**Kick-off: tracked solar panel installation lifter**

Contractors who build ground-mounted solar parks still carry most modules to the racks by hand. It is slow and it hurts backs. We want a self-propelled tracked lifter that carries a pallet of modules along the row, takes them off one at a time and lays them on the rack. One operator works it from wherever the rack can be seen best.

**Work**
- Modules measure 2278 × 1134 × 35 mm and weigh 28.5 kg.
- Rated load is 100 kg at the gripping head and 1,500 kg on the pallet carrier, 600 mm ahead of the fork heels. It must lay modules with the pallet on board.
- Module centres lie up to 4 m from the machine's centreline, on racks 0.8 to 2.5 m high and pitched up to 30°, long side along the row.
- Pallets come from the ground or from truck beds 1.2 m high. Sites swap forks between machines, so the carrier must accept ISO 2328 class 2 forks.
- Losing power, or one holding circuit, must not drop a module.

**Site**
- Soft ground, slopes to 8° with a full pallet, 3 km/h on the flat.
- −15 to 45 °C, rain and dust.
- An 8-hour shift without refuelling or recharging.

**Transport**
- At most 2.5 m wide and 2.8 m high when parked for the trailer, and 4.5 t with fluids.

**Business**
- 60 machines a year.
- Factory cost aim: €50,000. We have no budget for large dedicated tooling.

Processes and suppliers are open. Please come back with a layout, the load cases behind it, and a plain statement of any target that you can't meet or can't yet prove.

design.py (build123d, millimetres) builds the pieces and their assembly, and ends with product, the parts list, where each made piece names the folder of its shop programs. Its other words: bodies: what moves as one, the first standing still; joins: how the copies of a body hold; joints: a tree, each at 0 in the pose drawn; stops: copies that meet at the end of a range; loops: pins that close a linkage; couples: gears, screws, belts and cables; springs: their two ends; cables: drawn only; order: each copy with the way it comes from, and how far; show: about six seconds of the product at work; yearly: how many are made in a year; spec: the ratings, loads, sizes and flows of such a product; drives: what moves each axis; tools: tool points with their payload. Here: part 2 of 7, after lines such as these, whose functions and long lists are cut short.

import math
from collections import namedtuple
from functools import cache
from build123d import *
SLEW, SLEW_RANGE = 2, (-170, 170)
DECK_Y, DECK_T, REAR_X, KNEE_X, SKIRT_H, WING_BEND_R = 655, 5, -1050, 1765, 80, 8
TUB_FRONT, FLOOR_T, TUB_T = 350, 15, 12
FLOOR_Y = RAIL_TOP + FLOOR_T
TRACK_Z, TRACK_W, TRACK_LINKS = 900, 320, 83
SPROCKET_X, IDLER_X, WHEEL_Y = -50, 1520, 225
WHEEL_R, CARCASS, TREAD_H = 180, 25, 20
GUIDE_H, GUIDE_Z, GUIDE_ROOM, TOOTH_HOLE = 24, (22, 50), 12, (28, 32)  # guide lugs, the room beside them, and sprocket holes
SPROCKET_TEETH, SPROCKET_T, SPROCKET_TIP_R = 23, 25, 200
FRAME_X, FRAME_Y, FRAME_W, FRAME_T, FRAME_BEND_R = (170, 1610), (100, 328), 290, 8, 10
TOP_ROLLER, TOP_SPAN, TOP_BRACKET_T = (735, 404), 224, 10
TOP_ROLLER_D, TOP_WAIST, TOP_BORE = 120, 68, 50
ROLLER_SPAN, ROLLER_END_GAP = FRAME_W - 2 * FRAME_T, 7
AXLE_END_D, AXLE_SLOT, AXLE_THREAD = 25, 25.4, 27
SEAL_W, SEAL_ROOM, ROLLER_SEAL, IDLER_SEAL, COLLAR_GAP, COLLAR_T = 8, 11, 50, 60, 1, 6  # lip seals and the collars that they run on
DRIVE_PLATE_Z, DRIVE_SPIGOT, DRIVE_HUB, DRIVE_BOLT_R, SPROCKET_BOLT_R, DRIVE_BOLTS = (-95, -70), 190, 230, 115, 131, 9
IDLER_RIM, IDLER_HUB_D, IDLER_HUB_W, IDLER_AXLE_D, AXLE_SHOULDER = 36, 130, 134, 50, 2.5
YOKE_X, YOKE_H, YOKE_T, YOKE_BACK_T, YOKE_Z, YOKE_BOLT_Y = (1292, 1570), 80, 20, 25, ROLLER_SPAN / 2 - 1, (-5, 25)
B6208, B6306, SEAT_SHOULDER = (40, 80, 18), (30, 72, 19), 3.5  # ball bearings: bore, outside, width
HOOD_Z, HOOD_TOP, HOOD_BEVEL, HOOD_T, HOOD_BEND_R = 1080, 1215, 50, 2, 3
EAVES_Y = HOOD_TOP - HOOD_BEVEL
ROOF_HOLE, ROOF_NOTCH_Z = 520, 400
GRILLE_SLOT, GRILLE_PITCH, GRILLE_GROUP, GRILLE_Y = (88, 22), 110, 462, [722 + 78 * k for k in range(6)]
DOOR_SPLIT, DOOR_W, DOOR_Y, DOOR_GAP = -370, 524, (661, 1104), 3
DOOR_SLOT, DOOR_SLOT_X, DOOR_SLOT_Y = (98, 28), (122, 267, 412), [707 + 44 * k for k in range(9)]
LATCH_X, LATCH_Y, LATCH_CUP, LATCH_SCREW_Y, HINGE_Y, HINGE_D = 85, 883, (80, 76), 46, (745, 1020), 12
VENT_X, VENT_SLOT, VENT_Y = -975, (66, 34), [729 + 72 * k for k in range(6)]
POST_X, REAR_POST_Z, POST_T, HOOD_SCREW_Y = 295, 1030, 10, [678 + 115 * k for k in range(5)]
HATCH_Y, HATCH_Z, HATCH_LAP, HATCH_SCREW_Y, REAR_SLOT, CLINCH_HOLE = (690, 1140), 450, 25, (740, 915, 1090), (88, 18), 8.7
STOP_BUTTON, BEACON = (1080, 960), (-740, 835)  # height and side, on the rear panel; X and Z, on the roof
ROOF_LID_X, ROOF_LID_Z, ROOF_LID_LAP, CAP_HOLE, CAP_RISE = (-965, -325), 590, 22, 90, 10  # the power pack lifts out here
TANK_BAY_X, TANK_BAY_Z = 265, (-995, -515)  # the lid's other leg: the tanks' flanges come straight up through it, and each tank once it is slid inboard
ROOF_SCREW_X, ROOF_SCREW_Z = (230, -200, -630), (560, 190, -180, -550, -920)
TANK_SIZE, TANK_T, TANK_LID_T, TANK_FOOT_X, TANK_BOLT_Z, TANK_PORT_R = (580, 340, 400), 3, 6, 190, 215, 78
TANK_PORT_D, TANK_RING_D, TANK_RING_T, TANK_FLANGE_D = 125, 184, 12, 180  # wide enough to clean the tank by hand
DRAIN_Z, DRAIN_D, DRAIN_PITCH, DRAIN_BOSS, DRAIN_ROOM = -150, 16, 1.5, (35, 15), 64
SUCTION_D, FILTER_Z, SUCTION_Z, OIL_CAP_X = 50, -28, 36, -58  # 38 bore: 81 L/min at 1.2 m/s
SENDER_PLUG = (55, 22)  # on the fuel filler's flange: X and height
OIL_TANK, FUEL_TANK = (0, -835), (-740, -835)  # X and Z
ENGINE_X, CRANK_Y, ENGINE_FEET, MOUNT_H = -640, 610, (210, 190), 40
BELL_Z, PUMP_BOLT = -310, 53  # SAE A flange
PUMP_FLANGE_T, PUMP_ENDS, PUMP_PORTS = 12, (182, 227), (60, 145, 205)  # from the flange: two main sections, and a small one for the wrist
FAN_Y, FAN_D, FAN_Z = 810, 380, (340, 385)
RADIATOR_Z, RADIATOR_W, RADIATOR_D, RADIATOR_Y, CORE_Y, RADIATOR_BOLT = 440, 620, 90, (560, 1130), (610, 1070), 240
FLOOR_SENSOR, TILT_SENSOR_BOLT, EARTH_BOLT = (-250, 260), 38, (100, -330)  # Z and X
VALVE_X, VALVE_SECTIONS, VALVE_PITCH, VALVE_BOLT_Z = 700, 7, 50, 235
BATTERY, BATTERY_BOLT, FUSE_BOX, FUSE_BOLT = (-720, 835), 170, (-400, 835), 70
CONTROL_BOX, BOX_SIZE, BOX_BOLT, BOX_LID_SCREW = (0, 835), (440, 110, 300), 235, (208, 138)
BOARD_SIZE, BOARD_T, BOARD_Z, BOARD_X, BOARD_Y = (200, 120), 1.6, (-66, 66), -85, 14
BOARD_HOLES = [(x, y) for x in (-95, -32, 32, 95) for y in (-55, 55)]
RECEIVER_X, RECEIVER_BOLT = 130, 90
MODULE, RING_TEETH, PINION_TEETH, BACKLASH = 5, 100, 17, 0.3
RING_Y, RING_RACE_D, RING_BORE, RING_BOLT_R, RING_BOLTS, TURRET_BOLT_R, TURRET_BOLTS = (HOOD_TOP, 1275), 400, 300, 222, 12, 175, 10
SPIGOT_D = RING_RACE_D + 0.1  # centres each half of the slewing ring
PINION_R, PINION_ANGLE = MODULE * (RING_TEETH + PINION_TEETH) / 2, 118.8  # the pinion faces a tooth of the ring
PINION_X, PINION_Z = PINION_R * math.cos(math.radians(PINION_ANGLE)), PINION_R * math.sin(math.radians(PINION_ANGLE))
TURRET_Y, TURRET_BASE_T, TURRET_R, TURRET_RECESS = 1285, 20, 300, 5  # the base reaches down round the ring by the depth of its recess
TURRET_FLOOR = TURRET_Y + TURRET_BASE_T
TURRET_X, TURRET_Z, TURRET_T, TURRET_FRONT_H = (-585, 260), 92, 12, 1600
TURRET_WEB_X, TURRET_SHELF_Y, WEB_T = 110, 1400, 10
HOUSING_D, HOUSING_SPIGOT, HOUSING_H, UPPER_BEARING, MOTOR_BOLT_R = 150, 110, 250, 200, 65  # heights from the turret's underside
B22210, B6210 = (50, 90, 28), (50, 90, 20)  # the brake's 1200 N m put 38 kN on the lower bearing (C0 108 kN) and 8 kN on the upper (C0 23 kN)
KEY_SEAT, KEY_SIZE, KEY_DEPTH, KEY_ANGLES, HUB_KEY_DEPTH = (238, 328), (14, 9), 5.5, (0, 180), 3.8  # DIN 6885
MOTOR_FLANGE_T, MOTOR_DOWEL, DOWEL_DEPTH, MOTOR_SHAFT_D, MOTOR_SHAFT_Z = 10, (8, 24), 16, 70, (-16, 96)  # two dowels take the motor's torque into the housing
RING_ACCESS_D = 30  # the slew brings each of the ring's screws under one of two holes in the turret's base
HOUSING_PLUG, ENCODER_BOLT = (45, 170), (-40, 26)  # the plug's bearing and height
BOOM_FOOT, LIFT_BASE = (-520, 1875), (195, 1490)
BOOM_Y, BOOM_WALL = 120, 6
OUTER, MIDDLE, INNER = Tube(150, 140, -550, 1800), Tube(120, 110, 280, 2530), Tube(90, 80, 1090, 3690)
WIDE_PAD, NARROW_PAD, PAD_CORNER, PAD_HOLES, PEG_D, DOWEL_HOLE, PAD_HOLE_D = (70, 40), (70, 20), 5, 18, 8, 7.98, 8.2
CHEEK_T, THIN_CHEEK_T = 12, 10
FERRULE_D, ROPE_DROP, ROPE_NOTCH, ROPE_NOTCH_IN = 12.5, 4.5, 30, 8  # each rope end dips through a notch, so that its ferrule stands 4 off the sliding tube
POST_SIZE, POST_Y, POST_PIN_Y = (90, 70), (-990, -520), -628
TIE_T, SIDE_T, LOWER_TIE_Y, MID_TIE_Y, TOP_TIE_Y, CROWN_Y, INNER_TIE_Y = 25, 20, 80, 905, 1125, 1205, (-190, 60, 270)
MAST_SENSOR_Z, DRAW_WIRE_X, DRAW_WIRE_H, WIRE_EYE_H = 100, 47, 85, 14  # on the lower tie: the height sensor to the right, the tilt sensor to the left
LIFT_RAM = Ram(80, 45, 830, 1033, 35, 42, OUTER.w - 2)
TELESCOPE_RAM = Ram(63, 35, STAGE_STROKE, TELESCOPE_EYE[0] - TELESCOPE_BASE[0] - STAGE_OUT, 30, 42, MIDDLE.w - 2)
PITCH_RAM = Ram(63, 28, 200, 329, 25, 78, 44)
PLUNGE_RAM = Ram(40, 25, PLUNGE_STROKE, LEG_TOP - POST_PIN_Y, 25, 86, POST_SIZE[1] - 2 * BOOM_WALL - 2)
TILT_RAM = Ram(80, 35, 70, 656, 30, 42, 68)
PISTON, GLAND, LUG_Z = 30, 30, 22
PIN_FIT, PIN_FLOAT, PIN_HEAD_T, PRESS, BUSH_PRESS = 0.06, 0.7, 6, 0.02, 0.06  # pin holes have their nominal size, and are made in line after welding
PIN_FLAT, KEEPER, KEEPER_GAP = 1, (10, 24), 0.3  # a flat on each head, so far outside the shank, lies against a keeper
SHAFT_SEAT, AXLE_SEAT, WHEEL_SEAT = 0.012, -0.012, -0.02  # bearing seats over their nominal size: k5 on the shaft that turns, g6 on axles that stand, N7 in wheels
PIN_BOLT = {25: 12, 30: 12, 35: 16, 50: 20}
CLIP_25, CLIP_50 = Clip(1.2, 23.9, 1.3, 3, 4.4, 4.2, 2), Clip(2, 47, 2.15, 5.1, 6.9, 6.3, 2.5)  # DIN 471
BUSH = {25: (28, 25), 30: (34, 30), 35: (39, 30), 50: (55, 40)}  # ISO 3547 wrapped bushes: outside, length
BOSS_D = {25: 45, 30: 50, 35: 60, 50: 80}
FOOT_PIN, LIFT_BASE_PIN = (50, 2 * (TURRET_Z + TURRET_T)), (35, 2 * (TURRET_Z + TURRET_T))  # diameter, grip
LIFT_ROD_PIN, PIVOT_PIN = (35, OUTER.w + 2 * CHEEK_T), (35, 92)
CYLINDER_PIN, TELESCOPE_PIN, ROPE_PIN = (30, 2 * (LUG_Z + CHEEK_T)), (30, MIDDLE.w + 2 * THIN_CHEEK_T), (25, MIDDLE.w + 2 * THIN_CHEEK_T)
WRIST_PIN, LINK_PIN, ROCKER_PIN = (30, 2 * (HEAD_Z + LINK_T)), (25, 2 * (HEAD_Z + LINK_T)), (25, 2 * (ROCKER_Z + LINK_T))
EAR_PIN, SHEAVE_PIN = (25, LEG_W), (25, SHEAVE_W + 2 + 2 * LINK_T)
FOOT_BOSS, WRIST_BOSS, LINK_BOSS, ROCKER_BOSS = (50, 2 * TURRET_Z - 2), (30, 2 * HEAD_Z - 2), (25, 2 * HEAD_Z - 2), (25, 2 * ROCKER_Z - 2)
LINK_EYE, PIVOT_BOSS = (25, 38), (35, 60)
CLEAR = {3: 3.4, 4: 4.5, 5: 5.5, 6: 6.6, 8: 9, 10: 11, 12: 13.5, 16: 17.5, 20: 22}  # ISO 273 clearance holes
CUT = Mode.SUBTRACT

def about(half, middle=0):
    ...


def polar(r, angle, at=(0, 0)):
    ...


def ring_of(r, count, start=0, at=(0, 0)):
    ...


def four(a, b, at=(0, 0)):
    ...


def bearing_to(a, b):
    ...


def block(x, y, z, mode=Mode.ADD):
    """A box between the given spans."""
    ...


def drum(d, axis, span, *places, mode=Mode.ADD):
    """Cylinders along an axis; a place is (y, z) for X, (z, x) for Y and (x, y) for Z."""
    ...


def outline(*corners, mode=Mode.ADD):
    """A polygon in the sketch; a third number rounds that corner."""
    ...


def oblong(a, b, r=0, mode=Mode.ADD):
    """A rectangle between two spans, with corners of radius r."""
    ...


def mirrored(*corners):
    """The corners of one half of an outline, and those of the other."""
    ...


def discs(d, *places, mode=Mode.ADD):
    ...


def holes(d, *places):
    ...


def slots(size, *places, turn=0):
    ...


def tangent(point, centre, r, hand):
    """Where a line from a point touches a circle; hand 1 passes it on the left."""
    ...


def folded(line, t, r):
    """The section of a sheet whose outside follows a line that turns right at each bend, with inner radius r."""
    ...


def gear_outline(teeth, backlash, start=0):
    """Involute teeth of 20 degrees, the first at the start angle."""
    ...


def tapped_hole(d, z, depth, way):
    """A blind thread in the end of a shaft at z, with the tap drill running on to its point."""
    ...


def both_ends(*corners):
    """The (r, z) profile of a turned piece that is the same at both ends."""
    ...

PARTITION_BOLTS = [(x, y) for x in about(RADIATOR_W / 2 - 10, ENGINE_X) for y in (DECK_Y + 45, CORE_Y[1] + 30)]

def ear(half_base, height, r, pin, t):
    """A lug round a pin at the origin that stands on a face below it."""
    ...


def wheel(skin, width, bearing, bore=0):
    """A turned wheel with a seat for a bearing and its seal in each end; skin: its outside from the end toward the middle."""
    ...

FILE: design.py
def make_idler():
    end, hub, rim = IDLER_HUB_W / 2, IDLER_HUB_D / 2, IDLER_RIM / 2
    return wheel([(hub - 2, end), (hub, end - 2), (hub, rim), (WHEEL_R - 3, rim), (WHEEL_R, rim - 3)], IDLER_HUB_W, B6208)


def roller_axle(span, wall):
    """Each end lies in a slot of its wall, and its bolt clamps wall, collar and inner ring against the shoulder."""
    end, step, neck, r = span / 2 + wall - 1, span / 2 - 1, AXLE_END_D / 2, (B6306[0] + AXLE_SEAT) / 2
    shoulder = span / 2 - ROLLER_END_GAP - SEAL_ROOM - B6306[2]
    with BuildPart() as axle:
        with BuildSketch(Plane.XZ):
            outline(*both_ends((0, end), (neck - 1, end), (neck, end - 1), (neck, step), (r - 1, step), (r, step - 1), (r, shoulder), (B6306[0] / 2 + AXLE_SHOULDER, shoulder)))
            tapped_hole(12, end, AXLE_THREAD, -1)
            tapped_hole(12, -end, AXLE_THREAD, 1)
        revolve(axis=Axis.Z)
    return axle.part


def make_roller_axle():
    return roller_axle(ROLLER_SPAN, FRAME_T)


def make_top_axle():
    return roller_axle(TOP_SPAN, TOP_BRACKET_T)


def make_idler_axle():
    end, arm, r, shoulder = YOKE_Z - 1, YOKE_Z - YOKE_T - 1, (B6208[0] + AXLE_SEAT) / 2, IDLER_HUB_W / 2 - SEAL_ROOM - B6208[2]
    with BuildPart() as axle:
        with BuildSketch(Plane.XZ):
            outline(*both_ends((0, end), (14, end), (15, end - 1), (15, arm), (r - 1, arm), (r, arm - 1), (r, shoulder), (IDLER_AXLE_D / 2, shoulder)))
        revolve(axis=Axis.Z)
    return axle.part


def seal_collar(bearing, land, length):
    """From the inner ring outward: a nose, the seal's land, a flange that keeps soil off the seal, and a spacer if it is longer."""
    bore, nose, flange, shield = bearing[0] / 2 + 0.05, bearing[0] / 2 + 4, bearing[1] / 2 + 4, SEAL_ROOM + COLLAR_GAP
    back = shield + COLLAR_T
    spacer = [(nose + 2, back), (nose + 2, length - 1), (nose + 1, length)] if length > back else []
    with BuildPart() as collar:
        with BuildSketch(Plane.XZ):
            outline((bore, 0.5), (bore + 0.5, 0), (nose, 0), (nose, 0.8), (land / 2 - 1.2, 0.8), (land / 2, 2.8), (land / 2, shield), (flange, shield), (flange, back - 2), (flange - 2, back),
                    *spacer, (bore + 0.5, length), (bore, length - 0.5))
        revolve(axis=Axis.Z)
    return collar.part


def make_roller_collar():
    return seal_collar(B6306, ROLLER_SEAL, SEAL_ROOM + ROLLER_END_GAP)


def make_idler_collar():
    return seal_collar(B6208, IDLER_SEAL, SEAL_ROOM + YOKE_Z - YOKE_T - IDLER_HUB_W / 2)


def make_sprocket():
    root = WHEEL_R - 0.2
    with BuildPart() as sprocket:
        with BuildSketch():
            Circle(root)
            with PolarLocations(0, SPROCKET_TEETH, 180):
                outline((root - 3, -12.5), (SPROCKET_TIP_R, -7, 4), (SPROCKET_TIP_R, 7, 4), (root - 3, 12.5))
            holes(DRIVE_HUB + 0.5, (0, 0))
            holes(CLEAR[12], *ring_of(SPROCKET_BOLT_R, DRIVE_BOLTS))
        extrude(amount=SPROCKET_T / 2, both=True)
    return sprocket.part


def make_travel_motor():
    seat = DRIVE_PLATE_Z[1]
    with BuildPart() as motor:
        drum(DRIVE_SPIGOT, "Z", (seat - 100, seat))
        block(about(55), about(45), (seat - 150, seat - 100))  # counterbalance valve and ports
        drum(270, "Z", (seat, seat + 25))
        drum(150, "Z", (seat, 110))
        drum(170, "Z", (20, 50))
        drum(12, "Z", (seat, seat + 25), *ring_of(DRIVE_BOLT_R, DRIVE_BOLTS), mode=CUT)
    return motor.part


def make_travel_hub():
    back, face = DRIVE_PLATE_Z[1] + 26, -SPROCKET_T / 2
    with BuildPart() as hub:
        drum(DRIVE_HUB, "Z", (back, 175))
        fillet(hub.edges().sort_by(Axis.Z)[-1], 8)
        drum(290, "Z", (back, face))
        drum(190, "Z", (173, 175), mode=CUT)
        drum(16, "Z", (173, 177), (0, 0), *ring_of(65, 2, 90))  # oil plugs
        drum(11, "Z", (170, 175), *ring_of(104, 12), mode=CUT)  # screws of the gearbox's lid
        drum(150.1, "Z", (back, 110.1), mode=CUT)
        drum(170.1, "Z", (19.9, 50.1), mode=CUT)
        drum(12, "Z", (back, face), *ring_of(SPROCKET_BOLT_R, DRIVE_BOLTS), mode=CUT)
    return hub.part


def track_loop(grow):
    """The line of the track, so far outside its running face: round sprocket, top roller and idler."""
    hump = (TOP_ROLLER[0], TOP_ROLLER[1] + TOP_ROLLER_D / 2 - WHEEL_R)
    rear, front, r = (SPROCKET_X, WHEEL_Y), (IDLER_X, WHEEL_Y), WHEEL_R + grow
    rise, fall = bearing_to(rear, hump) + 90, bearing_to(hump, front) + 90
    arc = lambda c, a, b: Edge.make_three_point_arc(polar(r, a, c), polar(r, (a + b) / 2, c), polar(r, b, c))
    arcs = [arc(rear, 180, 270), arc(front, -90, fall), arc(hump, fall, rise), arc(rear, rise, 180)]
    return Wire([e for a, b in zip(arcs, arcs[1:]) for e in (a, Edge.make_line(a @ 1, b @ 0))] + arcs[-1:])


def make_rubber_track():
    line, half = track_loop(CARCASS / 2), CARCASS / 2
    links = [Pos(line @ (k / TRACK_LINKS)) * Rot(0, 0, bearing_to((0, 0), tuple(line % (k / TRACK_LINKS)))) for k in range(TRACK_LINKS)]
    with BuildPart() as tread:
        with BuildSketch():
            outline((-26, -half + 4), (26, -half + 4), (17, -half - TREAD_H), (-17, -half - TREAD_H))
        extrude(amount=TRACK_W / 2 - 20)
    with BuildPart() as guide:
        with BuildSketch():
            outline((-12, half - 3), (12, half - 3), (7, half + GUIDE_H - 0.1), (-7, half + GUIDE_H - 0.1))
        extrude(amount=GUIDE_Z[1] - GUIDE_Z[0])
    with BuildPart() as track:
        extrude(Face(track_loop(CARCASS), [track_loop(0)]), amount=TRACK_W / 2, both=True)
        add([at * Pos(0, 0, (20, -TRACK_W / 2)[k % 2]) * tread.part for k, at in enumerate(links)])
        add([at * Pos(0, 0, z) * guide.part for at in links for z in (GUIDE_Z[0], -GUIDE_Z[1])])
        with Locations(*links):
            Box(TOOTH_HOLE[0], CARCASS + 6, TOOTH_HOLE[1], mode=CUT)
        split(bisect_by=Plane.ZX)  # the lugs lie flat on the ground
    return track.part


# ---- Hood
GRILLE = [(y, GRILLE_GROUP * (g - 1.5) + GRILLE_PITCH * (k - 1.5)) for y in GRILLE_Y for g in range(4) for k in range(4)]


def make_hood_front():
    with BuildPart() as panel:
        with BuildSketch(Plane.YZ):
            oblong((DECK_Y, EAVES_Y), about(HOOD_Z - HOOD_T))
            slots(GRILLE_SLOT, *GRILLE, turn=90)
        extrude(amount=-HOOD_T)
    return panel.part


HATCH_SCREWS = [(y, z) for z in about(HATCH_Z + HATCH_LAP / 2) for y in HATCH_SCREW_Y]


def make_engine_hatch():
    with BuildPart() as hatch:  # its slots keep a hand from the fan
        with BuildSketch(Plane.YZ):
            oblong((HATCH_Y[0] - HATCH_LAP + 5, HATCH_Y[1] + HATCH_LAP - 5), about(HATCH_Z + HATCH_LAP), 8)
            slots(REAR_SLOT, *[p for p in GRILLE if abs(p[1]) < HATCH_Z], turn=90)
            holes(CLEAR[6], *HATCH_SCREWS)
        extrude(amount=-HOOD_T)
    return hatch.part


def make_hood_rear():
    with BuildPart() as panel:
        with BuildSketch(Plane.YZ):
            oblong((DECK_Y, EAVES_Y), about(HOOD_Z - HOOD_T))
            slots(REAR_SLOT, *[p for p in GRILLE if abs(p[1]) > HATCH_Z], turn=90)
            oblong(HATCH_Y, about(HATCH_Z), 20, CUT)
            holes(CLINCH_HOLE, *HATCH_SCREWS)
            holes(CLEAR[8], *[(y, z) for y in HOOD_SCREW_Y for z in about(REAR_POST_Z)])
            holes(22.3, STOP_BUTTON)
        extrude(amount=HOOD_T)
    return panel.part


def make_hood_side():
    with BuildPart() as panel:
        with BuildSketch():
            oblong((REAR_X, TUB_FRONT), (DECK_Y, EAVES_Y))
            oblong(about(DOOR_W + 2 * DOOR_GAP, DOOR_SPLIT), (DECK_Y - 20, DOOR_Y[1] + DOOR_GAP), 4, CUT)
            slots(VENT_SLOT, *[(VENT_X, y) for y in VENT_Y])
            holes(CLEAR[8], *[(POST_X, y) for y in HOOD_SCREW_Y])
        extrude(amount=HOOD_T / 2, both=True)
    return panel.part


ROOF_SCREW_OUT = ROOF_LID_LAP / 2 + 1
ROOF_SCREWS = [*[(z, ROOF_LID_X[0] - ROOF_SCREW_OUT) for z in ROOF_SCREW_Z], *[(z, ROOF_LID_X[1] + ROOF_SCREW_OUT) for z in ROOF_SCREW_Z if z > TANK_BAY_Z[1]],
               *[(TANK_BAY_Z[0] - ROOF_SCREW_OUT, x) for x in ROOF_SCREW_X], *[(TANK_BAY_Z[1] + ROOF_SCREW_OUT, x) for x in ROOF_SCREW_X if x > ROOF_LID_X[1]],
               (sum(TANK_BAY_Z) / 2, TANK_BAY_X + ROOF_SCREW_OUT)]


def roof_opening(lap, r):
    """An L: across the roof over the power pack, and along its left side over both tanks."""
    rear, knee, front = ROOF_LID_X[0] - lap, ROOF_LID_X[1] + lap, TANK_BAY_X + lap
    left, inner, right = TANK_BAY_Z[0] - lap, TANK_BAY_Z[1] + lap, ROOF_LID_Z + lap
    outline((right, rear, r), (right, knee, r), (inner, knee, r), (inner, front, r), (left, front, r), (left, rear, r))


def make_roof_lid():
    with BuildPart() as lid:
        with BuildSketch(Plane.ZX):
            roof_opening(ROOF_LID_LAP, 8)
            holes(CLEAR[6], *ROOF_SCREWS)
            holes(CAP_HOLE, (RADIATOR_Z, ENGINE_X), FUEL_TANK[::-1], (OIL_TANK[1], OIL_TANK[0] + OIL_CAP_X))
        extrude(amount=HOOD_T)
    return lid.part


def make_hood_roof():
    middle, half_x = (REAR_X + TUB_FRONT) / 2, (TUB_FRONT - REAR_X) / 2
    lap = (HOOD_BEND_R + HOOD_T) * math.tan(math.radians(22.5))  # from a bend's start to its sharp corner
    run = HOOD_BEVEL - HOOD_T * math.sqrt(0.5)
    inset, slant = run + lap, run * math.sqrt(2) - lap
    with BuildPart() as roof:
        block(about(half_x - inset, middle), (-HOOD_T, 0), about(HOOD_Z - inset))
        for turn, out, along in ((0, half_x, HOOD_Z), (90, HOOD_Z, half_x), (180, half_x, HOOD_Z), (270, HOOD_Z, half_x)):
            edge, half = Pos(middle, 0, 0) * Rot(0, turn, 0) * Pos(out - inset, -HOOD_BEND_R - HOOD_T), along - inset - 1
            with BuildSketch(Plane(edge)):
                Circle(HOOD_BEND_R + HOOD_T)
                holes(2 * HOOD_BEND_R, (0, 0))
                outline((0, 0), (10, 10), (0, 10), mode=Mode.INTERSECT)
            extrude(amount=half, both=True)
            with BuildSketch(Plane(edge * Rot(0, 0, -45) * Pos(0, HOOD_BEND_R) * Plane.ZX.location)):
                outline(*mirrored((half, 0), (half + 3, 1), (half + 2 + slant * math.sqrt(0.5), slant)))
            extrude(amount=HOOD_T)
        with BuildSketch(Plane.ZX):
            Circle(ROOF_HOLE / 2)
            oblong(about(ROOF_NOTCH_Z), (120, TUB_FRONT + 50), 30)
            roof_opening(0, 20)
            discs(CLINCH_HOLE, *ROOF_SCREWS)
            discs(CLEAR[16], BEACON[::-1])
        extrude(amount=HOOD_BEVEL + 10, both=True, mode=CUT)
    return roof.part


def make_beacon():
    with BuildPart() as beacon:
        drum(84, "Z", (4, 26))
        fillet(beacon.edges().sort_by(Axis.Z)[-1], 8)
        drum(90, "Z", (0, 4))
        drum(16, "Z", (-16, 0))
    return beacon.part


def make_hood_post():
    with BuildPart() as post:
        with BuildSketch():
            oblong(about(25), (DECK_Y, EAVES_Y - 8))
            holes(8, *[(0, y) for y in HOOD_SCREW_Y])
        extrude(amount=POST_T / 2, both=True)
    return post.part


def make_door_jamb():
    with BuildPart() as jamb:
        with BuildSketch():
            oblong(about(30), (DECK_Y + 2, EAVES_Y - 15), 3)
        extrude(amount=1.5, both=True)
    return jamb.part


def make_door():
    with BuildPart() as door:
        with BuildSketch():
            oblong((DOOR_GAP, DOOR_GAP + DOOR_W), DOOR_Y, 3)
            slots(DOOR_SLOT, *[(x, y) for x in DOOR_SLOT_X for y in DOOR_SLOT_Y if x > DOOR_SLOT_X[0] or abs(y - LATCH_Y) > 60])
            oblong(about(LATCH_CUP[0] / 2 + 0.5, LATCH_X), about(LATCH_CUP[1] / 2 + 0.5, LATCH_Y), mode=CUT)
            holes(CLEAR[4], *[(LATCH_X, y) for y in about(LATCH_SCREW_Y, LATCH_Y)])
        extrude(amount=HOOD_T / 2, both=True)
    return door.part


def make_hinge_pin():
    with BuildPart() as half:
        drum(HINGE_D, "Y", (-30, 0))
        drum(5.9, "Y", (0, 30.1))
        drum(9, "Y", (30.1, 32))
        block((DOOR_GAP / 2, 14), (-28, -2), (-HINGE_D / 2 - 0.5, -HINGE_D / 2 + 3))  # weld tab
    return half.part


def make_hinge_socket():
    with BuildPart() as half:
        drum(HINGE_D, "Y", (0.05, 30))
        block((-14, -DOOR_GAP / 2), (2, 28), (-HINGE_D / 2 - 0.5, -HINGE_D / 2 + 3))  # weld tab
        drum(6, "Y", (0, 30), mode=CUT)
    return half.part


def make_latch_pan():
    with BuildPart() as pan:
        with BuildSketch():
            RectangleRounded(100, 105, 10)
        extrude(amount=6)
        block(about(LATCH_CUP[0] / 2), about(LATCH_CUP[1] / 2), (-14, 0))
        block(about(LATCH_CUP[0] / 2 - 3), about(LATCH_CUP[1] / 2 - 3), (-11, 6), CUT)
        drum(12.1, "Z", (-14, 0), mode=CUT)
        drum(4, "Z", (0, 6), *[(0, y) for y in about(LATCH_SCREW_Y)], mode=CUT)
    return pan.part


def make_latch_handle():
    with BuildPart() as handle:
        drum(30, "Z", (-10.95, 4))
        block(about(6), about(30), (-6, 5))
        drum(12, "Z", (-14.05, 0))
        block(about(4), about(4), (-18, -14))
        drum(4, "Z", (-18, -8), mode=CUT)
    return handle.part


def make_latch_tongue():
    with BuildPart() as tongue:
        block((-72, 10), about(10), (-18, -14.05))
        with BuildSketch(Plane.YZ.offset(-72)):  # the nose's ramps draw the door 3 in, against the jamb
            outline(*mirrored((12, -18), (12, -HOOD_T - 6), (3, -HOOD_T - 3)))
        extrude(amount=14)
        block(about(4), about(4), (-18, -14), CUT)
        drum(12, "Z", (-20, -18))
        drum(CLEAR[4], "Z", (-20, -18), mode=CUT)
    return tongue.part


# ---- Tanks, power pack and controls
TANK_FLOOR = 6
TANK_TOP = TANK_SIZE[1] + TANK_LID_T + TANK_RING_T
TANK_PORT_BOLTS, CAP_TOP = ring_of(TANK_PORT_R, 4, 45), HOOD_TOP + CAP_RISE - DECK_Y - TANK_FLOOR - TANK_TOP


def make_tank_trough():
    length, height, width = TANK_SIZE
    with BuildPart() as trough:
        with BuildSketch(Plane.YZ):
            folded([(height, -width / 2), (0, -width / 2), (0, width / 2), (height, width / 2)], TANK_T, 4)
        extrude(amount=length / 2, both=True)
        drum(DRAIN_D + 2, "Y", (0, TANK_T), (DRAIN_Z, 0), mode=CUT)
    return trough.part


def make_drain_boss():
    with BuildPart() as ring:
        drum(DRAIN_BOSS[0], "Z", (0, DRAIN_BOSS[1]))
        drum(DRAIN_D, "Z", (0, DRAIN_BOSS[1]), mode=CUT)
    return ring.part


def make_tank_end():
    half = TANK_SIZE[2] / 2 - TANK_T
    with BuildPart() as end:
        with BuildSketch(Plane.YZ):
            outline((TANK_T, -half, 4), (TANK_SIZE[1], -half), (TANK_SIZE[1], half), (TANK_T, half, 4))
        extrude(amount=TANK_T / 2, both=True)
    return end.part


def make_tank_lid():
    with BuildPart() as lid:
        with BuildSketch(Plane.ZX):
            oblong(about(TANK_SIZE[2] / 2 + 6), about(TANK_SIZE[0] / 2 + 2), 5)
            holes(TANK_PORT_D, (0, 0))
        extrude(amount=TANK_LID_T)
    return lid.part


def make_tank_ring():
    with BuildPart() as ring:  # welded on inside and outside, so that no bolt hole leads into the tank
        with BuildSketch(Plane.ZX):
            Circle(TANK_RING_D / 2)
            holes(TANK_PORT_D, (0, 0))
            holes(6, *TANK_PORT_BOLTS)
        extrude(amount=TANK_RING_T)
    return ring.part


def make_tank_foot():
    with BuildPart() as foot:
        with BuildSketch(Plane.ZX):
            oblong(about(TANK_BOLT_Z + 15), about(25), 5)
            holes(CLEAR[8], *[(z, 0) for z in about(TANK_BOLT_Z)])
        extrude(amount=TANK_FLOOR)
    return foot.part


def filler_neck(x):
    """Up through the roof, with its cap."""
    drum(44, "Y", (8, CAP_TOP), (0, x))
    drum(62, "Y", (CAP_TOP - 20, CAP_TOP), (0, x))


def make_return_filter():
    with BuildPart() as unit:
        drum(TANK_FLANGE_D, "Y", (0, 8))
        drum(76, "Y", (8, 60), (FILTER_Z, 0))
        drum(64, "Y", (-110, 0), (FILTER_Z, 0))  # filter element
        drum(32, "Z", (FILTER_Z - 70, FILTER_Z), (0, 35))
        drum(SUCTION_D - 5, "Y", (30 - TANK_TOP, 62), (SUCTION_Z, 0))
        drum(SUCTION_D - 6, "Z", (SUCTION_Z, SUCTION_Z + 70), (0, 35))
        filler_neck(OIL_CAP_X)  # its cap has the breather and a dipstick
        drum(CLEAR[6], "Y", (0, 8), *TANK_PORT_BOLTS, mode=CUT)
    return unit.part


def make_fuel_filler():
    with BuildPart() as unit:
        drum(TANK_FLANGE_D, "Y", (0, 8))
        filler_neck(0)
        drum(44, "Y", (-40, 0))
        drum(8, "Y", (20 - TANK_TOP, 0))  # pick-up pipe
        drum(12, "Z", (0, 55), (-9, 25), (9, 25))
        drum(12, "Y", (0, SENDER_PLUG[1]), (0, SENDER_PLUG[0]))  # the level sender's M12 plug
        drum(CLEAR[6], "Y", (0, 8), *TANK_PORT_BOLTS, mode=CUT)
    return unit.part


def make_engine():
    foot = FLOOR_Y + MOUNT_H - CRANK_Y
    with BuildPart() as engine:
        block(about(125), (-90, 230), about(240))  # crankcase
        fillet(engine.edges().filter_by(Axis.Z), 18)
        block(about(95), (230, 340), about(220))  # head
        block(about(70), (340, 390), about(205))  # rocker cover
        block(about(100), (-180, -90), about(170))  # sump
        drum(340, "Z", (BELL_Z, -240))  # flywheel housing
        drum(120, "Z", (240, 275))  # crank pulley
        drum(60, "Z", (240, FAN_Z[0]), (0, FAN_Y - CRANK_Y))
        drum(FAN_D, "Z", FAN_Z, (0, FAN_Y - CRANK_Y))  # fan
        drum(125, "Z", (110, 260), (180, 190))  # alternator
        drum(85, "Z", (-250, -70), (160, 30))  # starter
        drum(140, "Z", (-200, 120), (160, 380))  # air cleaner
        block((60, 160), (290, 380), about(30))
        drum(150, "Z", (-260, 140), (-210, 290))  # silencer
        block((-200, -90), (265, 315), about(120))
        for x, z in four(*ENGINE_FEET):
            block(sorted((x * 0.5, x * 1.15)), (foot, foot + 12), about(35, z))
            block(sorted((x * 0.5, x * 0.65)), (foot, -40), about(35, z))
        drum(CLEAR[12], "Y", (foot, foot + 12), *[(z, x) for x, z in four(*ENGINE_FEET)], mode=CUT)
        drum(82.6, "Z", (BELL_Z, BELL_Z + 10), mode=CUT)
        drum(10, "Z", (BELL_Z, BELL_Z + 25), *ring_of(PUMP_BOLT, 2), mode=CUT)
    return engine.part


def make_engine_mount():
    with BuildPart() as mount:
        drum(65, "Z", (0, MOUNT_H))
        drum(12, "Z", (-14, MOUNT_H + 26))
    return mount.part


def make_gear_pump():
    with BuildPart() as pump:
        with BuildSketch():
            SlotOverall(132, 95)
            holes(CLEAR[10], *ring_of(PUMP_BOLT, 2))
        extrude(amount=-PUMP_FLANGE_T)
        drum(82.5, "Z", (0, 6))
        with BuildSketch(Plane.XY.offset(-PUMP_FLANGE_T)):
            RectangleRounded(76, 115, 20)
        extrude(amount=PUMP_FLANGE_T - PUMP_ENDS[0])
        with BuildSketch(Plane.XY.offset(-PUMP_ENDS[0])):
            RectangleRounded(68, 72, 14)
        extrude(amount=PUMP_ENDS[0] - PUMP_ENDS[1])
        drum(30, "X", about(44), *[(0, -z) for z in PUMP_PORTS[:2]])
        drum(22, "X", (0, 44), (0, -PUMP_PORTS[2]))
        drum(SUCTION_D, "X", (0, 44), (0, -PUMP_PORTS[1]))  # one inlet for all three
    return pump.part


RADIATOR_THREADS = [(x - ENGINE_X, y) for x, y in PARTITION_BOLTS]


def make_radiator():
    half, face = RADIATOR_W / 2, RADIATOR_D / 2
    with BuildPart() as radiator:
        block(about(half), RADIATOR_Y, about(face))
        block(about(half - 20), (FAN_Y - FAN_D / 2 - 20, CORE_Y[1]), (-face - 25, -face))  # shroud
        drum(FAN_D + 30, "Z", (-face - 45, -face), (0, FAN_Y))
        drum(FAN_D + 24, "Z", (-face - 45, -face), (0, FAN_Y), mode=CUT)  # room for the engine to shake
        for y in range(CORE_Y[0], CORE_Y[1], 40):
            block(about(half - 25), (y, y + 20), (face - 10, face), CUT)
        for s in (1, -1):  # feet
            block((s * (half - 8), s * half), (FLOOR_Y, RADIATOR_Y[0]), about(face))
            block((s * (RADIATOR_BOLT - 20), s * half), (FLOOR_Y, FLOOR_Y + 8), about(face))
        drum(44, "Y", (RADIATOR_Y[1], HOOD_TOP + CAP_RISE))
        drum(62, "Y", (HOOD_TOP + CAP_RISE - 20, HOOD_TOP + CAP_RISE))
        drum(CLEAR[10], "Y", (FLOOR_Y, FLOOR_Y + 8), *[(0, x) for x in about(RADIATOR_BOLT)], mode=CUT)
        drum(8, "Z", (face - 16, face), *RADIATOR_THREADS, mode=CUT)
    return radiator.part


VALVE_Z = [VALVE_PITCH * (k - (VALVE_SECTIONS - 1) / 2) for k in range(VALVE_SECTIONS)]
MAST_TAP, TAP_D, TAP_PITCH, TAP_DEPTH = (60, 90, VALVE_Z[4]), 13.2, 1.337, 14  # G1/4 gauge port of the mast's section


def make_valve_bank():
    with BuildPart() as bank:
        block(about(60), (0, 110), about(VALVE_BOLT_Z - 22))
        block(about(40), (0, 12), about(VALVE_BOLT_Z + 18))
        drum(42, "X", about(135), *[(45, z) for z in VALVE_Z])  # proportional solenoids
        drum(24, "Y", (110, 135), *[(z, x) for z in VALVE_Z for x in about(30)])  # ports A and B
        drum(32, "Y", (110, 150), (195, 0), (-195, 0))  # inlet with dump valve, outlet
        drum(CLEAR[10], "Y", (0, 12), *[(z, 0) for z in about(VALVE_BOLT_Z)], mode=CUT)
        drum(TAP_D, "X", (MAST_TAP[0] - TAP_DEPTH, MAST_TAP[0]), MAST_TAP[1:], mode=CUT)
    return bank.part


def make_pressure_sensor():
    with BuildPart() as sensor:
        with BuildSketch():
            RegularPolygon(11, 6, major_radius=False)
        extrude(amount=10)
        drum(TAP_D, "Z", (-12, 0))
        drum(20, "Z", (10, 48))
        drum(12, "Z", (48, 58))  # M12 plug
    return sensor.part


def make_tilt_sensor():
    with BuildPart() as sensor:
        block(about(22), about(27), (0, 28))
        fillet(sensor.edges().filter_by(Axis.Z), 5)
        block(about(10), about(TILT_SENSOR_BOLT + 8), (0, 6))
        drum(12, "X", (-34, 0), (0, 14))  # M12 plug
        drum(CLEAR[6], "Z", (0, 6), *[(0, y) for y in about(TILT_SENSOR_BOLT)], mode=CUT)
    return sensor.part


def make_height_sensor():
    with BuildPart() as sensor:
        block((-22, DRAW_WIRE_X + 8), about(27), (0, DRAW_WIRE_H - 13))
        fillet(sensor.edges().filter_by(Axis.Z), 5)
        block(about(10), about(TILT_SENSOR_BOLT + 8), (0, 6))
        drum(12, "X", (-34, 0), (0, 14))  # M12 plug
        drum(12, "Z", (0, DRAW_WIRE_H), (DRAW_WIRE_X, 0))  # the wire's outlet, with its wiper
        drum(CLEAR[6], "Z", (0, 6), *[(0, y) for y in about(TILT_SENSOR_BOLT)], mode=CUT)
    return sensor.part


def make_wire_eye():
    with BuildPart() as eye:
        drum(6, "Z", (-12, 0))
        drum(14, "Z", (0, 5))
        drum(20, "Y", about(2.5), (WIRE_EYE_H, 0))
        drum(10, "Y", about(2.5), (WIRE_EYE_H, 0), mode=CUT)
    return eye.part


def make_battery():
    with BuildPart() as battery:
        block(about(152), (0, 200), about(87))
        block(about(BATTERY_BOLT + 15), (0, 10), about(60))
        drum(18, "Y", (200, 220), (-55, 115), (-55, -115))
        drum(CLEAR[8], "Y", (0, 10), *[(0, x) for x in about(BATTERY_BOLT)], mode=CUT)
    return battery.part


def make_fuse_box():
    with BuildPart() as box:
        block(about(45), (0, 80), about(55))
        block(about(20), (0, 4), about(FUSE_BOLT + 12))
        drum(45, "Y", (80, 105))  # isolator
        drum(CLEAR[8], "Y", (0, 4), *[(z, 0) for z in about(FUSE_BOLT)], mode=CUT)
    return box.part


BOARD_SCREWS = [(at + z, BOARD_X + x) for at in BOARD_Z for x, z in BOARD_HOLES]
RECEIVER_SCREWS = [(z, RECEIVER_X) for z in about(RECEIVER_BOLT)]
LID_SCREWS = [(z, x) for x, z in four(*BOX_LID_SCREW)]
GLAND_X, GLAND_Y = [-150 + 40 * k for k in range(8)], 70


def make_control_box():
    length, height, width = BOX_SIZE
    with BuildPart() as box:
        block(about(length / 2), (0, height), about(width / 2))
        fillet(box.edges().filter_by(Axis.Y), 10)
        block(about(length / 2 - 3), (3, height), about(width / 2 - 3), CUT)
        drum(20, "Y", (3, height), *LID_SCREWS)
        drum(7, "Y", (3, BOARD_Y), *BOARD_SCREWS, *RECEIVER_SCREWS)
        block(about(BOX_BOLT + 12), (0, 3), about(20))
        drum(28, "Z", (-width / 2 - 20, -width / 2), *[(x, GLAND_Y) for x in GLAND_X])  # cable glands
        drum(16, "Z", (-width / 2 - 20, -width / 2 + 3), *[(x, GLAND_Y) for x in GLAND_X], mode=CUT)
        drum(CLEAR[8], "Y", (0, 3), *[(0, x) for x in about(BOX_BOLT)], mode=CUT)
        drum(3, "Y", (4, BOARD_Y), *BOARD_SCREWS, *RECEIVER_SCREWS, mode=CUT)
        drum(4, "Y", (height - 14, height), *LID_SCREWS, mode=CUT)
    return box.part


def make_control_box_lid():
    with BuildPart() as lid:
        with BuildSketch(Plane.ZX):
            RectangleRounded(BOX_SIZE[2], BOX_SIZE[0], 10)
            holes(CLEAR[4], *LID_SCREWS)
        extrude(amount=4)
    return lid.part


def make_driver_board():
    with BuildPart() as board:
        with BuildSketch():
            Rectangle(*BOARD_SIZE)
            holes(3.2, *BOARD_HOLES)
        extrude(amount=BOARD_T)
    return board.part


def make_radio_receiver():
    with BuildPart() as receiver:
        block(about(50), (0, 50), about(RECEIVER_BOLT - 10))
        block(about(15), (0, 1.6), about(RECEIVER_BOLT + 8))
        drum(CLEAR[3], "Y", (0, 2), *[(z, 0) for z in about(RECEIVER_BOLT)], mode=CUT)
    return receiver.part


def make_stop_button():
    with BuildPart() as button:
        drum(40, "Z", (20, 39))
        fillet(button.edges().sort_by(Axis.Z)[-1], 9)
        drum(29.5, "Z", (0, 11))
        drum(22, "Z", (-13, 20))
    return button.part


def make_stop_contacts():
    with BuildPart() as contacts:
        drum(29, "Z", (-13, -HOOD_T))
        block(about(15), about(19), (-47, -13))
        drum(22, "Z", (-13, 0), mode=CUT)
    return contacts.part


# ---- Slew and turret
TURRET_SCREWS = ring_of(TURRET_BOLT_R, TURRET_BOLTS)  # z, x
RING_H = RING_Y[1] - RING_Y[0]


def make_slewing_ring_outer():
    bolts = ring_of(RING_BOLT_R, RING_BOLTS)
    with BuildPart() as ring:
        with BuildSketch():
            gear_outline(RING_TEETH, BACKLASH, SLEW)
            holes(RING_RACE_D + 0.2, (0, 0))
            holes(CLEAR[16], *bolts)
        extrude(amount=RING_H)
        drum(RING_RACE_D + 16.2, "Z", (23.95, 44.05), mode=CUT)  # ball race
        drum(26, "Z", (RING_H - 17, RING_H), *bolts, mode=CUT)
    return ring.part


def make_slewing_ring_inner():
    top = TURRET_Y - RING_Y[0]
    with BuildPart() as ring:
        drum(RING_RACE_D, "Y", (8, top))
        drum(RING_RACE_D + 16, "Y", (24, 44))
        drum(RING_BORE, "Y", (8, top), mode=CUT)
        drum(16, "Y", (top - 34, top), *TURRET_SCREWS, mode=CUT)
    return ring.part


RECESS_D = (RING_BORE - 4, SPIGOT_D)
ENCODER_WAY = bearing_to((0, 0), (-PINION_Z, PINION_X))
ENCODER_SCREWS = [polar(y, ENCODER_WAY + 90, polar(PINION_R + ENCODER_BOLT[0], ENCODER_WAY)) for y in about(ENCODER_BOLT[1])]  # z, x


def turret_plate():
    side = TURRET_Z + TURRET_T + 20
    with BuildPart() as plate:
        with BuildSketch(Plane.ZX.offset(-TURRET_RECESS)):
            Circle(TURRET_R)
            outline(*mirrored((side, TURRET_X[0] - 15, 15), (TURRET_R - 40, -140)))
            discs(HOUSING_D + 30, (PINION_Z, PINION_X))
            holes(160, (0, 0))  # hoses
            holes(HOUSING_SPIGOT + 0.3, (PINION_Z, PINION_X))
            holes(CLEAR[16], *TURRET_SCREWS)
            holes(RING_ACCESS_D, *ring_of(RING_BOLT_R, 2))
            holes(8, *ENCODER_SCREWS)
            slots((60, 20), polar(PINION_R + 20, ENCODER_WAY), turn=ENCODER_WAY)  # the encoder's shaft
        extrude(amount=TURRET_RECESS + TURRET_BASE_T)
    return plate.part


def make_turret_base():
    inner, outer = (d / 2 for d in RECESS_D)
    with BuildPart() as base:
        add(turret_plate())
        with BuildSketch():  # seats and centres the slewing ring; milled after welding
            outline((inner, -TURRET_RECESS), (inner, 0), (outer, 0), (outer, 1 - TURRET_RECESS), (outer + 1, -TURRET_RECESS))
        revolve(axis=Axis.Y, mode=CUT)
    return base.part


TURRET_WINDOW = (-470, 1560)


def make_turret_side():
    r, shoulder = BOOM_FOOT[0] - TURRET_X[0], (TURRET_X[1], TURRET_FRONT_H)
    with BuildPart() as side:
        with BuildSketch():
            outline((TURRET_X[0], TURRET_FLOOR), (TURRET_X[1], TURRET_FLOOR), (*shoulder, 30), tangent(shoulder, BOOM_FOOT, r, -1), (TURRET_X[0], BOOM_FOOT[1]))
            discs(2 * r, BOOM_FOOT)
            holes(FOOT_PIN[0], BOOM_FOOT)
            holes(LIFT_RAM.pin, LIFT_BASE)
            slots((150, 70), TURRET_WINDOW, turn=90)  # hoses
        extrude(amount=TURRET_T / 2, both=True)
    return side.part


def make_turret_web():
    with BuildPart() as web:
        with BuildSketch(Plane.YZ):
            oblong((TURRET_FLOOR, TURRET_FRONT_H - 10), about(TURRET_Z))
        extrude(amount=WEB_T)
    return web.part

def make_turret_shelf():
    with BuildPart() as shelf:
        with BuildSketch(Plane.ZX):
            oblong(about(TURRET_Z), (TURRET_WEB_X + WEB_T, TURRET_X[1]))
            holes(24, *[p for p in TURRET_SCREWS if p[1] > TURRET_WEB_X + WEB_T])  # for the key
        extrude(amount=WEB_T)
    return shelf.part


def make_shelf_rib():
    with BuildPart() as rib:  # under a lift lug
        with BuildSketch():
            oblong((TURRET_WEB_X + WEB_T, TURRET_X[1]), (TURRET_FLOOR, TURRET_SHELF_Y))
        extrude(amount=CHEEK_T / 2, both=True)
    return rib.part


def make_lift_lug():
    return ear(58, LIFT_BASE[1] - TURRET_SHELF_Y - WEB_T, 42, LIFT_RAM.pin, CHEEK_T)


def make_slew_gusset():
    inner, outer, top, band = TURRET_Z + TURRET_T, TURRET_R - 15, TURRET_Y + HOUSING_H - 10, 55
    with BuildPart() as gusset:  # an arch from the turret's side, past the housing, down to the base
        with BuildSketch(Plane.YZ):
            outline((top, inner), (top, outer, 90), (TURRET_FLOOR, outer), (TURRET_FLOOR, outer - band), (top - band, outer - band, 70), (top - band, inner))
        extrude(amount=WEB_T)
    return gusset.part


MOTOR_SCREWS, MOTOR_DOWELS = ring_of(MOTOR_BOLT_R, 6), ring_of(MOTOR_BOLT_R, 2, 90)


def make_slew_housing():
    seat, waist, r = (B22210[1] + WHEEL_SEAT / 2) / 2, B22210[1] / 2 - 4, HOUSING_D / 2
    with BuildPart() as housing:
        with BuildSketch(Plane.XZ):
            outline((seat + 0.5, 0), (HOUSING_SPIGOT / 2 - 1, 0), (HOUSING_SPIGOT / 2, 1), (HOUSING_SPIGOT / 2, TURRET_BASE_T), (r, TURRET_BASE_T), (r, HOUSING_H - 1), (r - 1, HOUSING_H),
                    (seat + 0.5, HOUSING_H), (seat, HOUSING_H - 0.5), (seat, UPPER_BEARING), (waist, UPPER_BEARING), (waist, B22210[2]), (seat, B22210[2]), (seat, 0.5))
        revolve(axis=Axis.Z)
        drum(8, "Z", (HOUSING_H - 19, HOUSING_H), *MOTOR_SCREWS, mode=CUT)
        drum(6.8, "Z", (HOUSING_H - 25, HOUSING_H), *MOTOR_SCREWS, mode=CUT)
        drum(DOWEL_HOLE, "Z", (HOUSING_H - DOWEL_DEPTH, HOUSING_H), *MOTOR_DOWELS, mode=CUT)
        with Locations(*[(*p, HOUSING_H - DOWEL_DEPTH) for p in MOTOR_DOWELS]):
            Cone(0, DOWEL_HOLE / 2, 0.3 * DOWEL_HOLE, align=(Align.CENTER, Align.CENTER, Align.MAX), mode=CUT)  # the drill's point
        with Locations(Rot(0, 0, HOUSING_PLUG[0])):
            drum(DRAIN_D, "X", (waist - 5, r), (0, HOUSING_PLUG[1]), mode=CUT)
    return housing.part


PINION_FACE, PINION_END, CLIP_Z = (-64, -8), 48, UPPER_BEARING + B6210[2]


def make_slew_pinion():
    r, end, top = (B22210[0] + SHAFT_SEAT) / 2, (PINION_END - 0.04) / 2, KEY_SEAT[1] + 6
    shoulder, groove, land = B22210[0] / 2 + SEAT_SHOULDER, CLIP_50.groove / 2, CLIP_Z + CLIP_50.slot
    with BuildPart() as pinion:
        with BuildSketch(Plane.XY.offset(PINION_FACE[0])) as teeth:
            gear_outline(PINION_TEETH, BACKLASH)
            fillet([v for v in teeth.sketch_local.vertices() if math.hypot(v.X, v.Y) < MODULE * (PINION_TEETH / 2 - 1.2)], 0.5 * MODULE)
        extrude(amount=PINION_FACE[1] - PINION_FACE[0])
        with BuildSketch(Plane.XZ):
            outline((0, PINION_FACE[1]), (shoulder, PINION_FACE[1]), (shoulder, 0), (r, 0), (r, CLIP_Z), (groove, CLIP_Z), (groove, land), (r, land),
                    (r, CLIP_Z + 8), (end, CLIP_Z + 9), (end, top - 1), (end - 1, top), (0, top))
        revolve(axis=Axis.Z)
        for angle in KEY_ANGLES:
            with BuildSketch(Plane.YZ.rotated((0, 0, angle)).offset(PINION_END / 2 - KEY_DEPTH)):
                with Locations((0, sum(KEY_SEAT) / 2)):
                    SlotOverall(KEY_SEAT[1] - KEY_SEAT[0], KEY_SIZE[0], rotation=90)
            extrude(amount=KEY_SIZE[1], mode=CUT)
    return pinion.part


def make_key():
    with BuildPart() as key:
        with BuildSketch(Plane.YZ):
            SlotOverall(KEY_SEAT[1] - KEY_SEAT[0], KEY_SIZE[0], rotation=90)
        extrude(amount=KEY_SIZE[1])
    return key.part


def circlip(size):
    r, lug_w = size.groove / 2, 2 * size.hole
    with BuildPart() as clip:
        with BuildSketch():
            discs(size.groove + 1.6 * size.width, (0, 0.2 * size.width))
            oblong(about(size.gap / 2 + lug_w), (-r - size.lug, -r / 2))
            Circle(r + size.lug, mode=Mode.INTERSECT)
            holes(size.groove, (0, 0))
            oblong(about(size.gap / 2), (-size.groove, 0), mode=CUT)
            holes(size.hole, *[(x, size.hole + 0.5 - r - size.lug) for x in about((size.gap + lug_w) / 2)])
        extrude(amount=size.t)
    return clip.part


def make_slew_motor():
    with BuildPart() as motor:
        drum(110, "Z", (0, 100))  # planetary stages
        drum(100, "Z", (100, 112))
        drum(104, "Z", (112, 225))  # brake and gerotor
        drum(20, "Z", (112, 225), *ring_of(47, 7))  # ribs round the tie bolts
        drum(HOUSING_D, "Z", (0, MOTOR_FLANGE_T))
        drum(B6210[1] - 0.1, "Z", (-5, 0))
        drum(13, "Z", (225, 232), *ring_of(47, 7))
        block(about(22), (-92, -45), (25, 105))  # crossover relief valves
        drum(MOTOR_SHAFT_D + 0.1, "Z", (-5, MOTOR_SHAFT_Z[1] + 0.1), mode=CUT)
        drum(MOTOR_SHAFT_D + 10.1, "Z", (29.9, 50.1), mode=CUT)
        drum(CLEAR[8], "Z", (0, MOTOR_FLANGE_T), *MOTOR_SCREWS, mode=CUT)
        drum(MOTOR_DOWEL[0] + 0.02, "Z", (0, MOTOR_FLANGE_T), *MOTOR_DOWELS, mode=CUT)
    return motor.part


def make_slew_motor_shaft():
    socket = (MOTOR_SHAFT_Z[0], MOTOR_SHAFT_Z[1] - 8)
    with BuildPart() as sleeve:
        drum(MOTOR_SHAFT_D, "Z", MOTOR_SHAFT_Z)
        drum(MOTOR_SHAFT_D + 10, "Z", (30, 50))
        drum(PINION_END, "Z", socket, mode=CUT)
        block(about(PINION_END / 2 + HUB_KEY_DEPTH), about(KEY_SIZE[0] / 2), socket, CUT)
    return sleeve.part


def make_slew_encoder():
    floor = TURRET_BASE_T
    with BuildPart() as encoder:
        block((ENCODER_BOLT[0] - 12, 30), about(ENCODER_BOLT[1] + 12), (floor, floor + 6))
        drum(58, "Z", (floor + 6, floor + 70))
        drum(12, "Z", (floor + 70, floor + 80))  # M12 plug
        drum(12.1, "Z", (floor, floor + 40), mode=CUT)
        drum(20.1, "Z", (floor + 19.9, floor + 30.1), mode=CUT)
        drum(CLEAR[8], "Z", (floor, floor + 6), *[(ENCODER_BOLT[0], y) for y in about(ENCODER_BOLT[1])], mode=CUT)
    return encoder.part


def make_encoder_pinion():
    with BuildPart() as pinion:
        with BuildSketch(Plane.XY.offset(-35)):
            gear_outline(PINION_TEETH, BACKLASH)
        extrude(amount=20)
        drum(12, "Z", (-15, TURRET_BASE_T + 38))
        drum(20, "Z", (TURRET_BASE_T + 20, TURRET_BASE_T + 30))
    return pinion.part


# ---- Pins, bosses and cylinders
def pin(d, grip):
    """A pin with a flat on its head, whose tapped end takes a bolt and a large washer."""
    r, end, neck = (d - PIN_FIT) / 2, grip / 2 + PIN_FLOAT, -grip / 2
    with BuildPart() as part:
        with BuildSketch(Plane.XZ):
            outline((0, neck - PIN_HEAD_T), (d / 2 + 4, neck - PIN_HEAD_T), (d / 2 + 5, neck - PIN_HEAD_T + 1), (d / 2 + 5, neck), (r, neck), (r, end - 1), (r - 1, end), (0, end))
            tapped_hole(PIN_BOLT[d], end, 2 * PIN_BOLT[d] + 3, -1)
        revolve(axis=Axis.Z)
        block((d / 2 + PIN_FLAT, d), about(d), (neck - PIN_HEAD_T, neck), CUT)
    return part.part


def make_pin_keeper():
    with BuildPart() as keeper:
        block((0, KEEPER[0]), about(KEEPER[1] / 2), (-PIN_HEAD_T, 0))
    return keeper.part


def boss(d, length):
    """A weld-in sleeve, bored for a wrapped bush in each end."""
    bore, r, end = BUSH[d][0] / 2, BOSS_D[d] / 2, length / 2
    with BuildPart() as part:
        with BuildSketch(Plane.XZ):
            outline(*both_ends((bore, end - 0.5), (bore + 0.5, end), (r - 1, end), (r, end - 1)))
        revolve(axis=Axis.Z)
    return part.part


def plain_pin(d, length):
    with BuildPart() as part:
        Cylinder((d + 2 * PRESS) / 2, length)
        chamfer(part.edges().filter_by(GeomType.CIRCLE), 1)
    return part.part


def make_foot_pin():
    return pin(*FOOT_PIN)


def make_lift_base_pin():
    return pin(*LIFT_BASE_PIN)


def make_lift_rod_pin():
    return pin(*LIFT_ROD_PIN)


def make_pivot_pin():
    return pin(*PIVOT_PIN)


def make_cylinder_pin():
    return pin(*CYLINDER_PIN)


def make_telescope_pin():
    return pin(*TELESCOPE_PIN)


def make_rope_pin():
    return pin(*ROPE_PIN)


def make_wrist_pin():
    return pin(*WRIST_PIN)


def make_link_pin():
    return pin(*LINK_PIN)


def make_rocker_pin():
    return pin(*ROCKER_PIN)


def make_ear_pin():
    return pin(*EAR_PIN)


def make_sheave_pin():
    return pin(*SHEAVE_PIN)


def make_foot_boss():
    return boss(*FOOT_BOSS)


def make_wrist_boss():
    return boss(*WRIST_BOSS)


def make_link_boss():
    return boss(*LINK_BOSS)


def make_rocker_boss():
    return boss(*ROCKER_BOSS)


def make_link_eye():
    return boss(*LINK_EYE)


def make_pivot_boss():
    return boss(*PIVOT_BOSS)


def make_tail_pin():
    return plain_pin(25, OUTER.w - 2 * BOOM_WALL - 4)  # the outer boom's walls keep it in its lugs


POST_CLIP_Z = POST_SIZE[1] / 2 + 0.5


def make_post_pin():
    r, groove, land, end = PLUNGE_RAM.pin / 2 + PRESS, CLIP_25.groove / 2, POST_CLIP_Z + CLIP_25.slot, POST_CLIP_Z + 4.5
    with BuildPart() as part:  # a circlip outside each wall of the post
        with BuildSketch(Plane.XZ):
            outline(*both_ends((0, end), (r - 1, end), (r, end - 1), (r, land), (groove, land), (groove, POST_CLIP_Z), (r, POST_CLIP_Z)))
        revolve(axis=Axis.Z)
    return part.part


def cavity(ram):
    """Where the piston's travel starts and the barrel ends."""
    start = ram.pin / 2 + 22 if ram.base_w > ram.bore else 1.6 * ram.pin + 10
    return start, start + ram.stroke + PISTON + GLAND


def gauge_ports(ram):
    """Piston side and rod side, in the underside of the counterbalance valve."""
    return [(cavity(ram)[0] + x, -ram.bore / 2 - 83, 0) for x in (125, 195)]


def cylinder_barrel(ram, valve=False, collar=8):
    (start, end), tube = cavity(ram), ram.bore + (16 if ram.bore > 70 else 10)
    with BuildPart() as barrel:
        drum(tube, "X", (start - 10, end))
        drum(tube + collar, "X", (end - GLAND, end))
        drum(1.8 * ram.pin, "Z", about(ram.base_w / 2))
        block((0, start - 10), about(0.6 * ram.pin), about(min(ram.base_w, ram.bore) / 2 - 3))
        drum(22, "Y", (0, tube / 2 + 12), (0, start + 20), (0, end - GLAND - 16))  # ports
        if valve:
            block((start + 90, start + 230), (-tube / 2 - 75, -tube / 2 + 10), about(40))  # counterbalance valve
            drum(26, "X", (start + 60, start + 260), (-tube / 2 - 50, 0))
            for x, y, _ in gauge_ports(ram):
                drum(TAP_D, "Y", (y, y + TAP_DEPTH), (0, x), mode=CUT)
        drum(ram.bore, "X", (start, end - GLAND), mode=CUT)
        drum(ram.rod + 0.1, "X", (start, end), mode=CUT)
        drum(ram.pin, "Z", about(ram.base_w / 2), mode=CUT)
    return barrel.part


def cylinder_rod(ram, fork=0):
    back = cavity(ram)[0] - ram.closed
    with BuildPart() as rod:
        drum(ram.bore - 0.1, "X", (back, back + PISTON))
        drum(ram.rod, "X", (back, 0))
        drum(1.8 * ram.pin, "Z", about(ram.eye_w / 2))
        if fork:
            block((-75, 0), about(0.8 * ram.pin), about(ram.eye_w / 2))
            block((-55, 40), about(40), about(fork / 2), CUT)
            ledge = -ram.pin / 2 - PIN_FLAT - KEEPER_GAP  # keeps the pin from turning
            block((ledge - KEEPER[0], ledge), about(KEEPER[1] / 2), (-ram.eye_w / 2 - PIN_HEAD_T, -ram.eye_w / 2))
        drum(ram.pin, "Z", about(ram.eye_w / 2), mode=CUT)
    return rod.part


def make_lift_barrel():
    return cylinder_barrel(LIFT_RAM, valve=True)


def make_lift_rod():
    return cylinder_rod(LIFT_RAM)


def make_telescope_barrel():
    return cylinder_barrel(TELESCOPE_RAM)


def make_telescope_rod():
    return cylinder_rod(TELESCOPE_RAM)


def make_pitch_barrel():
    return cylinder_barrel(PITCH_RAM)


def make_pitch_rod():
    return cylinder_rod(PITCH_RAM)


def make_plunge_barrel():
    return cylinder_barrel(PLUNGE_RAM, collar=0)  # its mouth stands inside the post


def make_plunge_rod():
    return cylinder_rod(PLUNGE_RAM)


def make_tilt_barrel():
    return cylinder_barrel(TILT_RAM)


def make_tilt_rod():
    return cylinder_rod(TILT_RAM, fork=SIDE_T + 2)


# ---- Boom
OUTER_NOTCH, INNER_NOTCH = (OUTER.mouth - ROPE_NOTCH_IN, -OUTER.h / 2), (INNER.tail + ROPE_NOTCH_IN, INNER.h / 2)
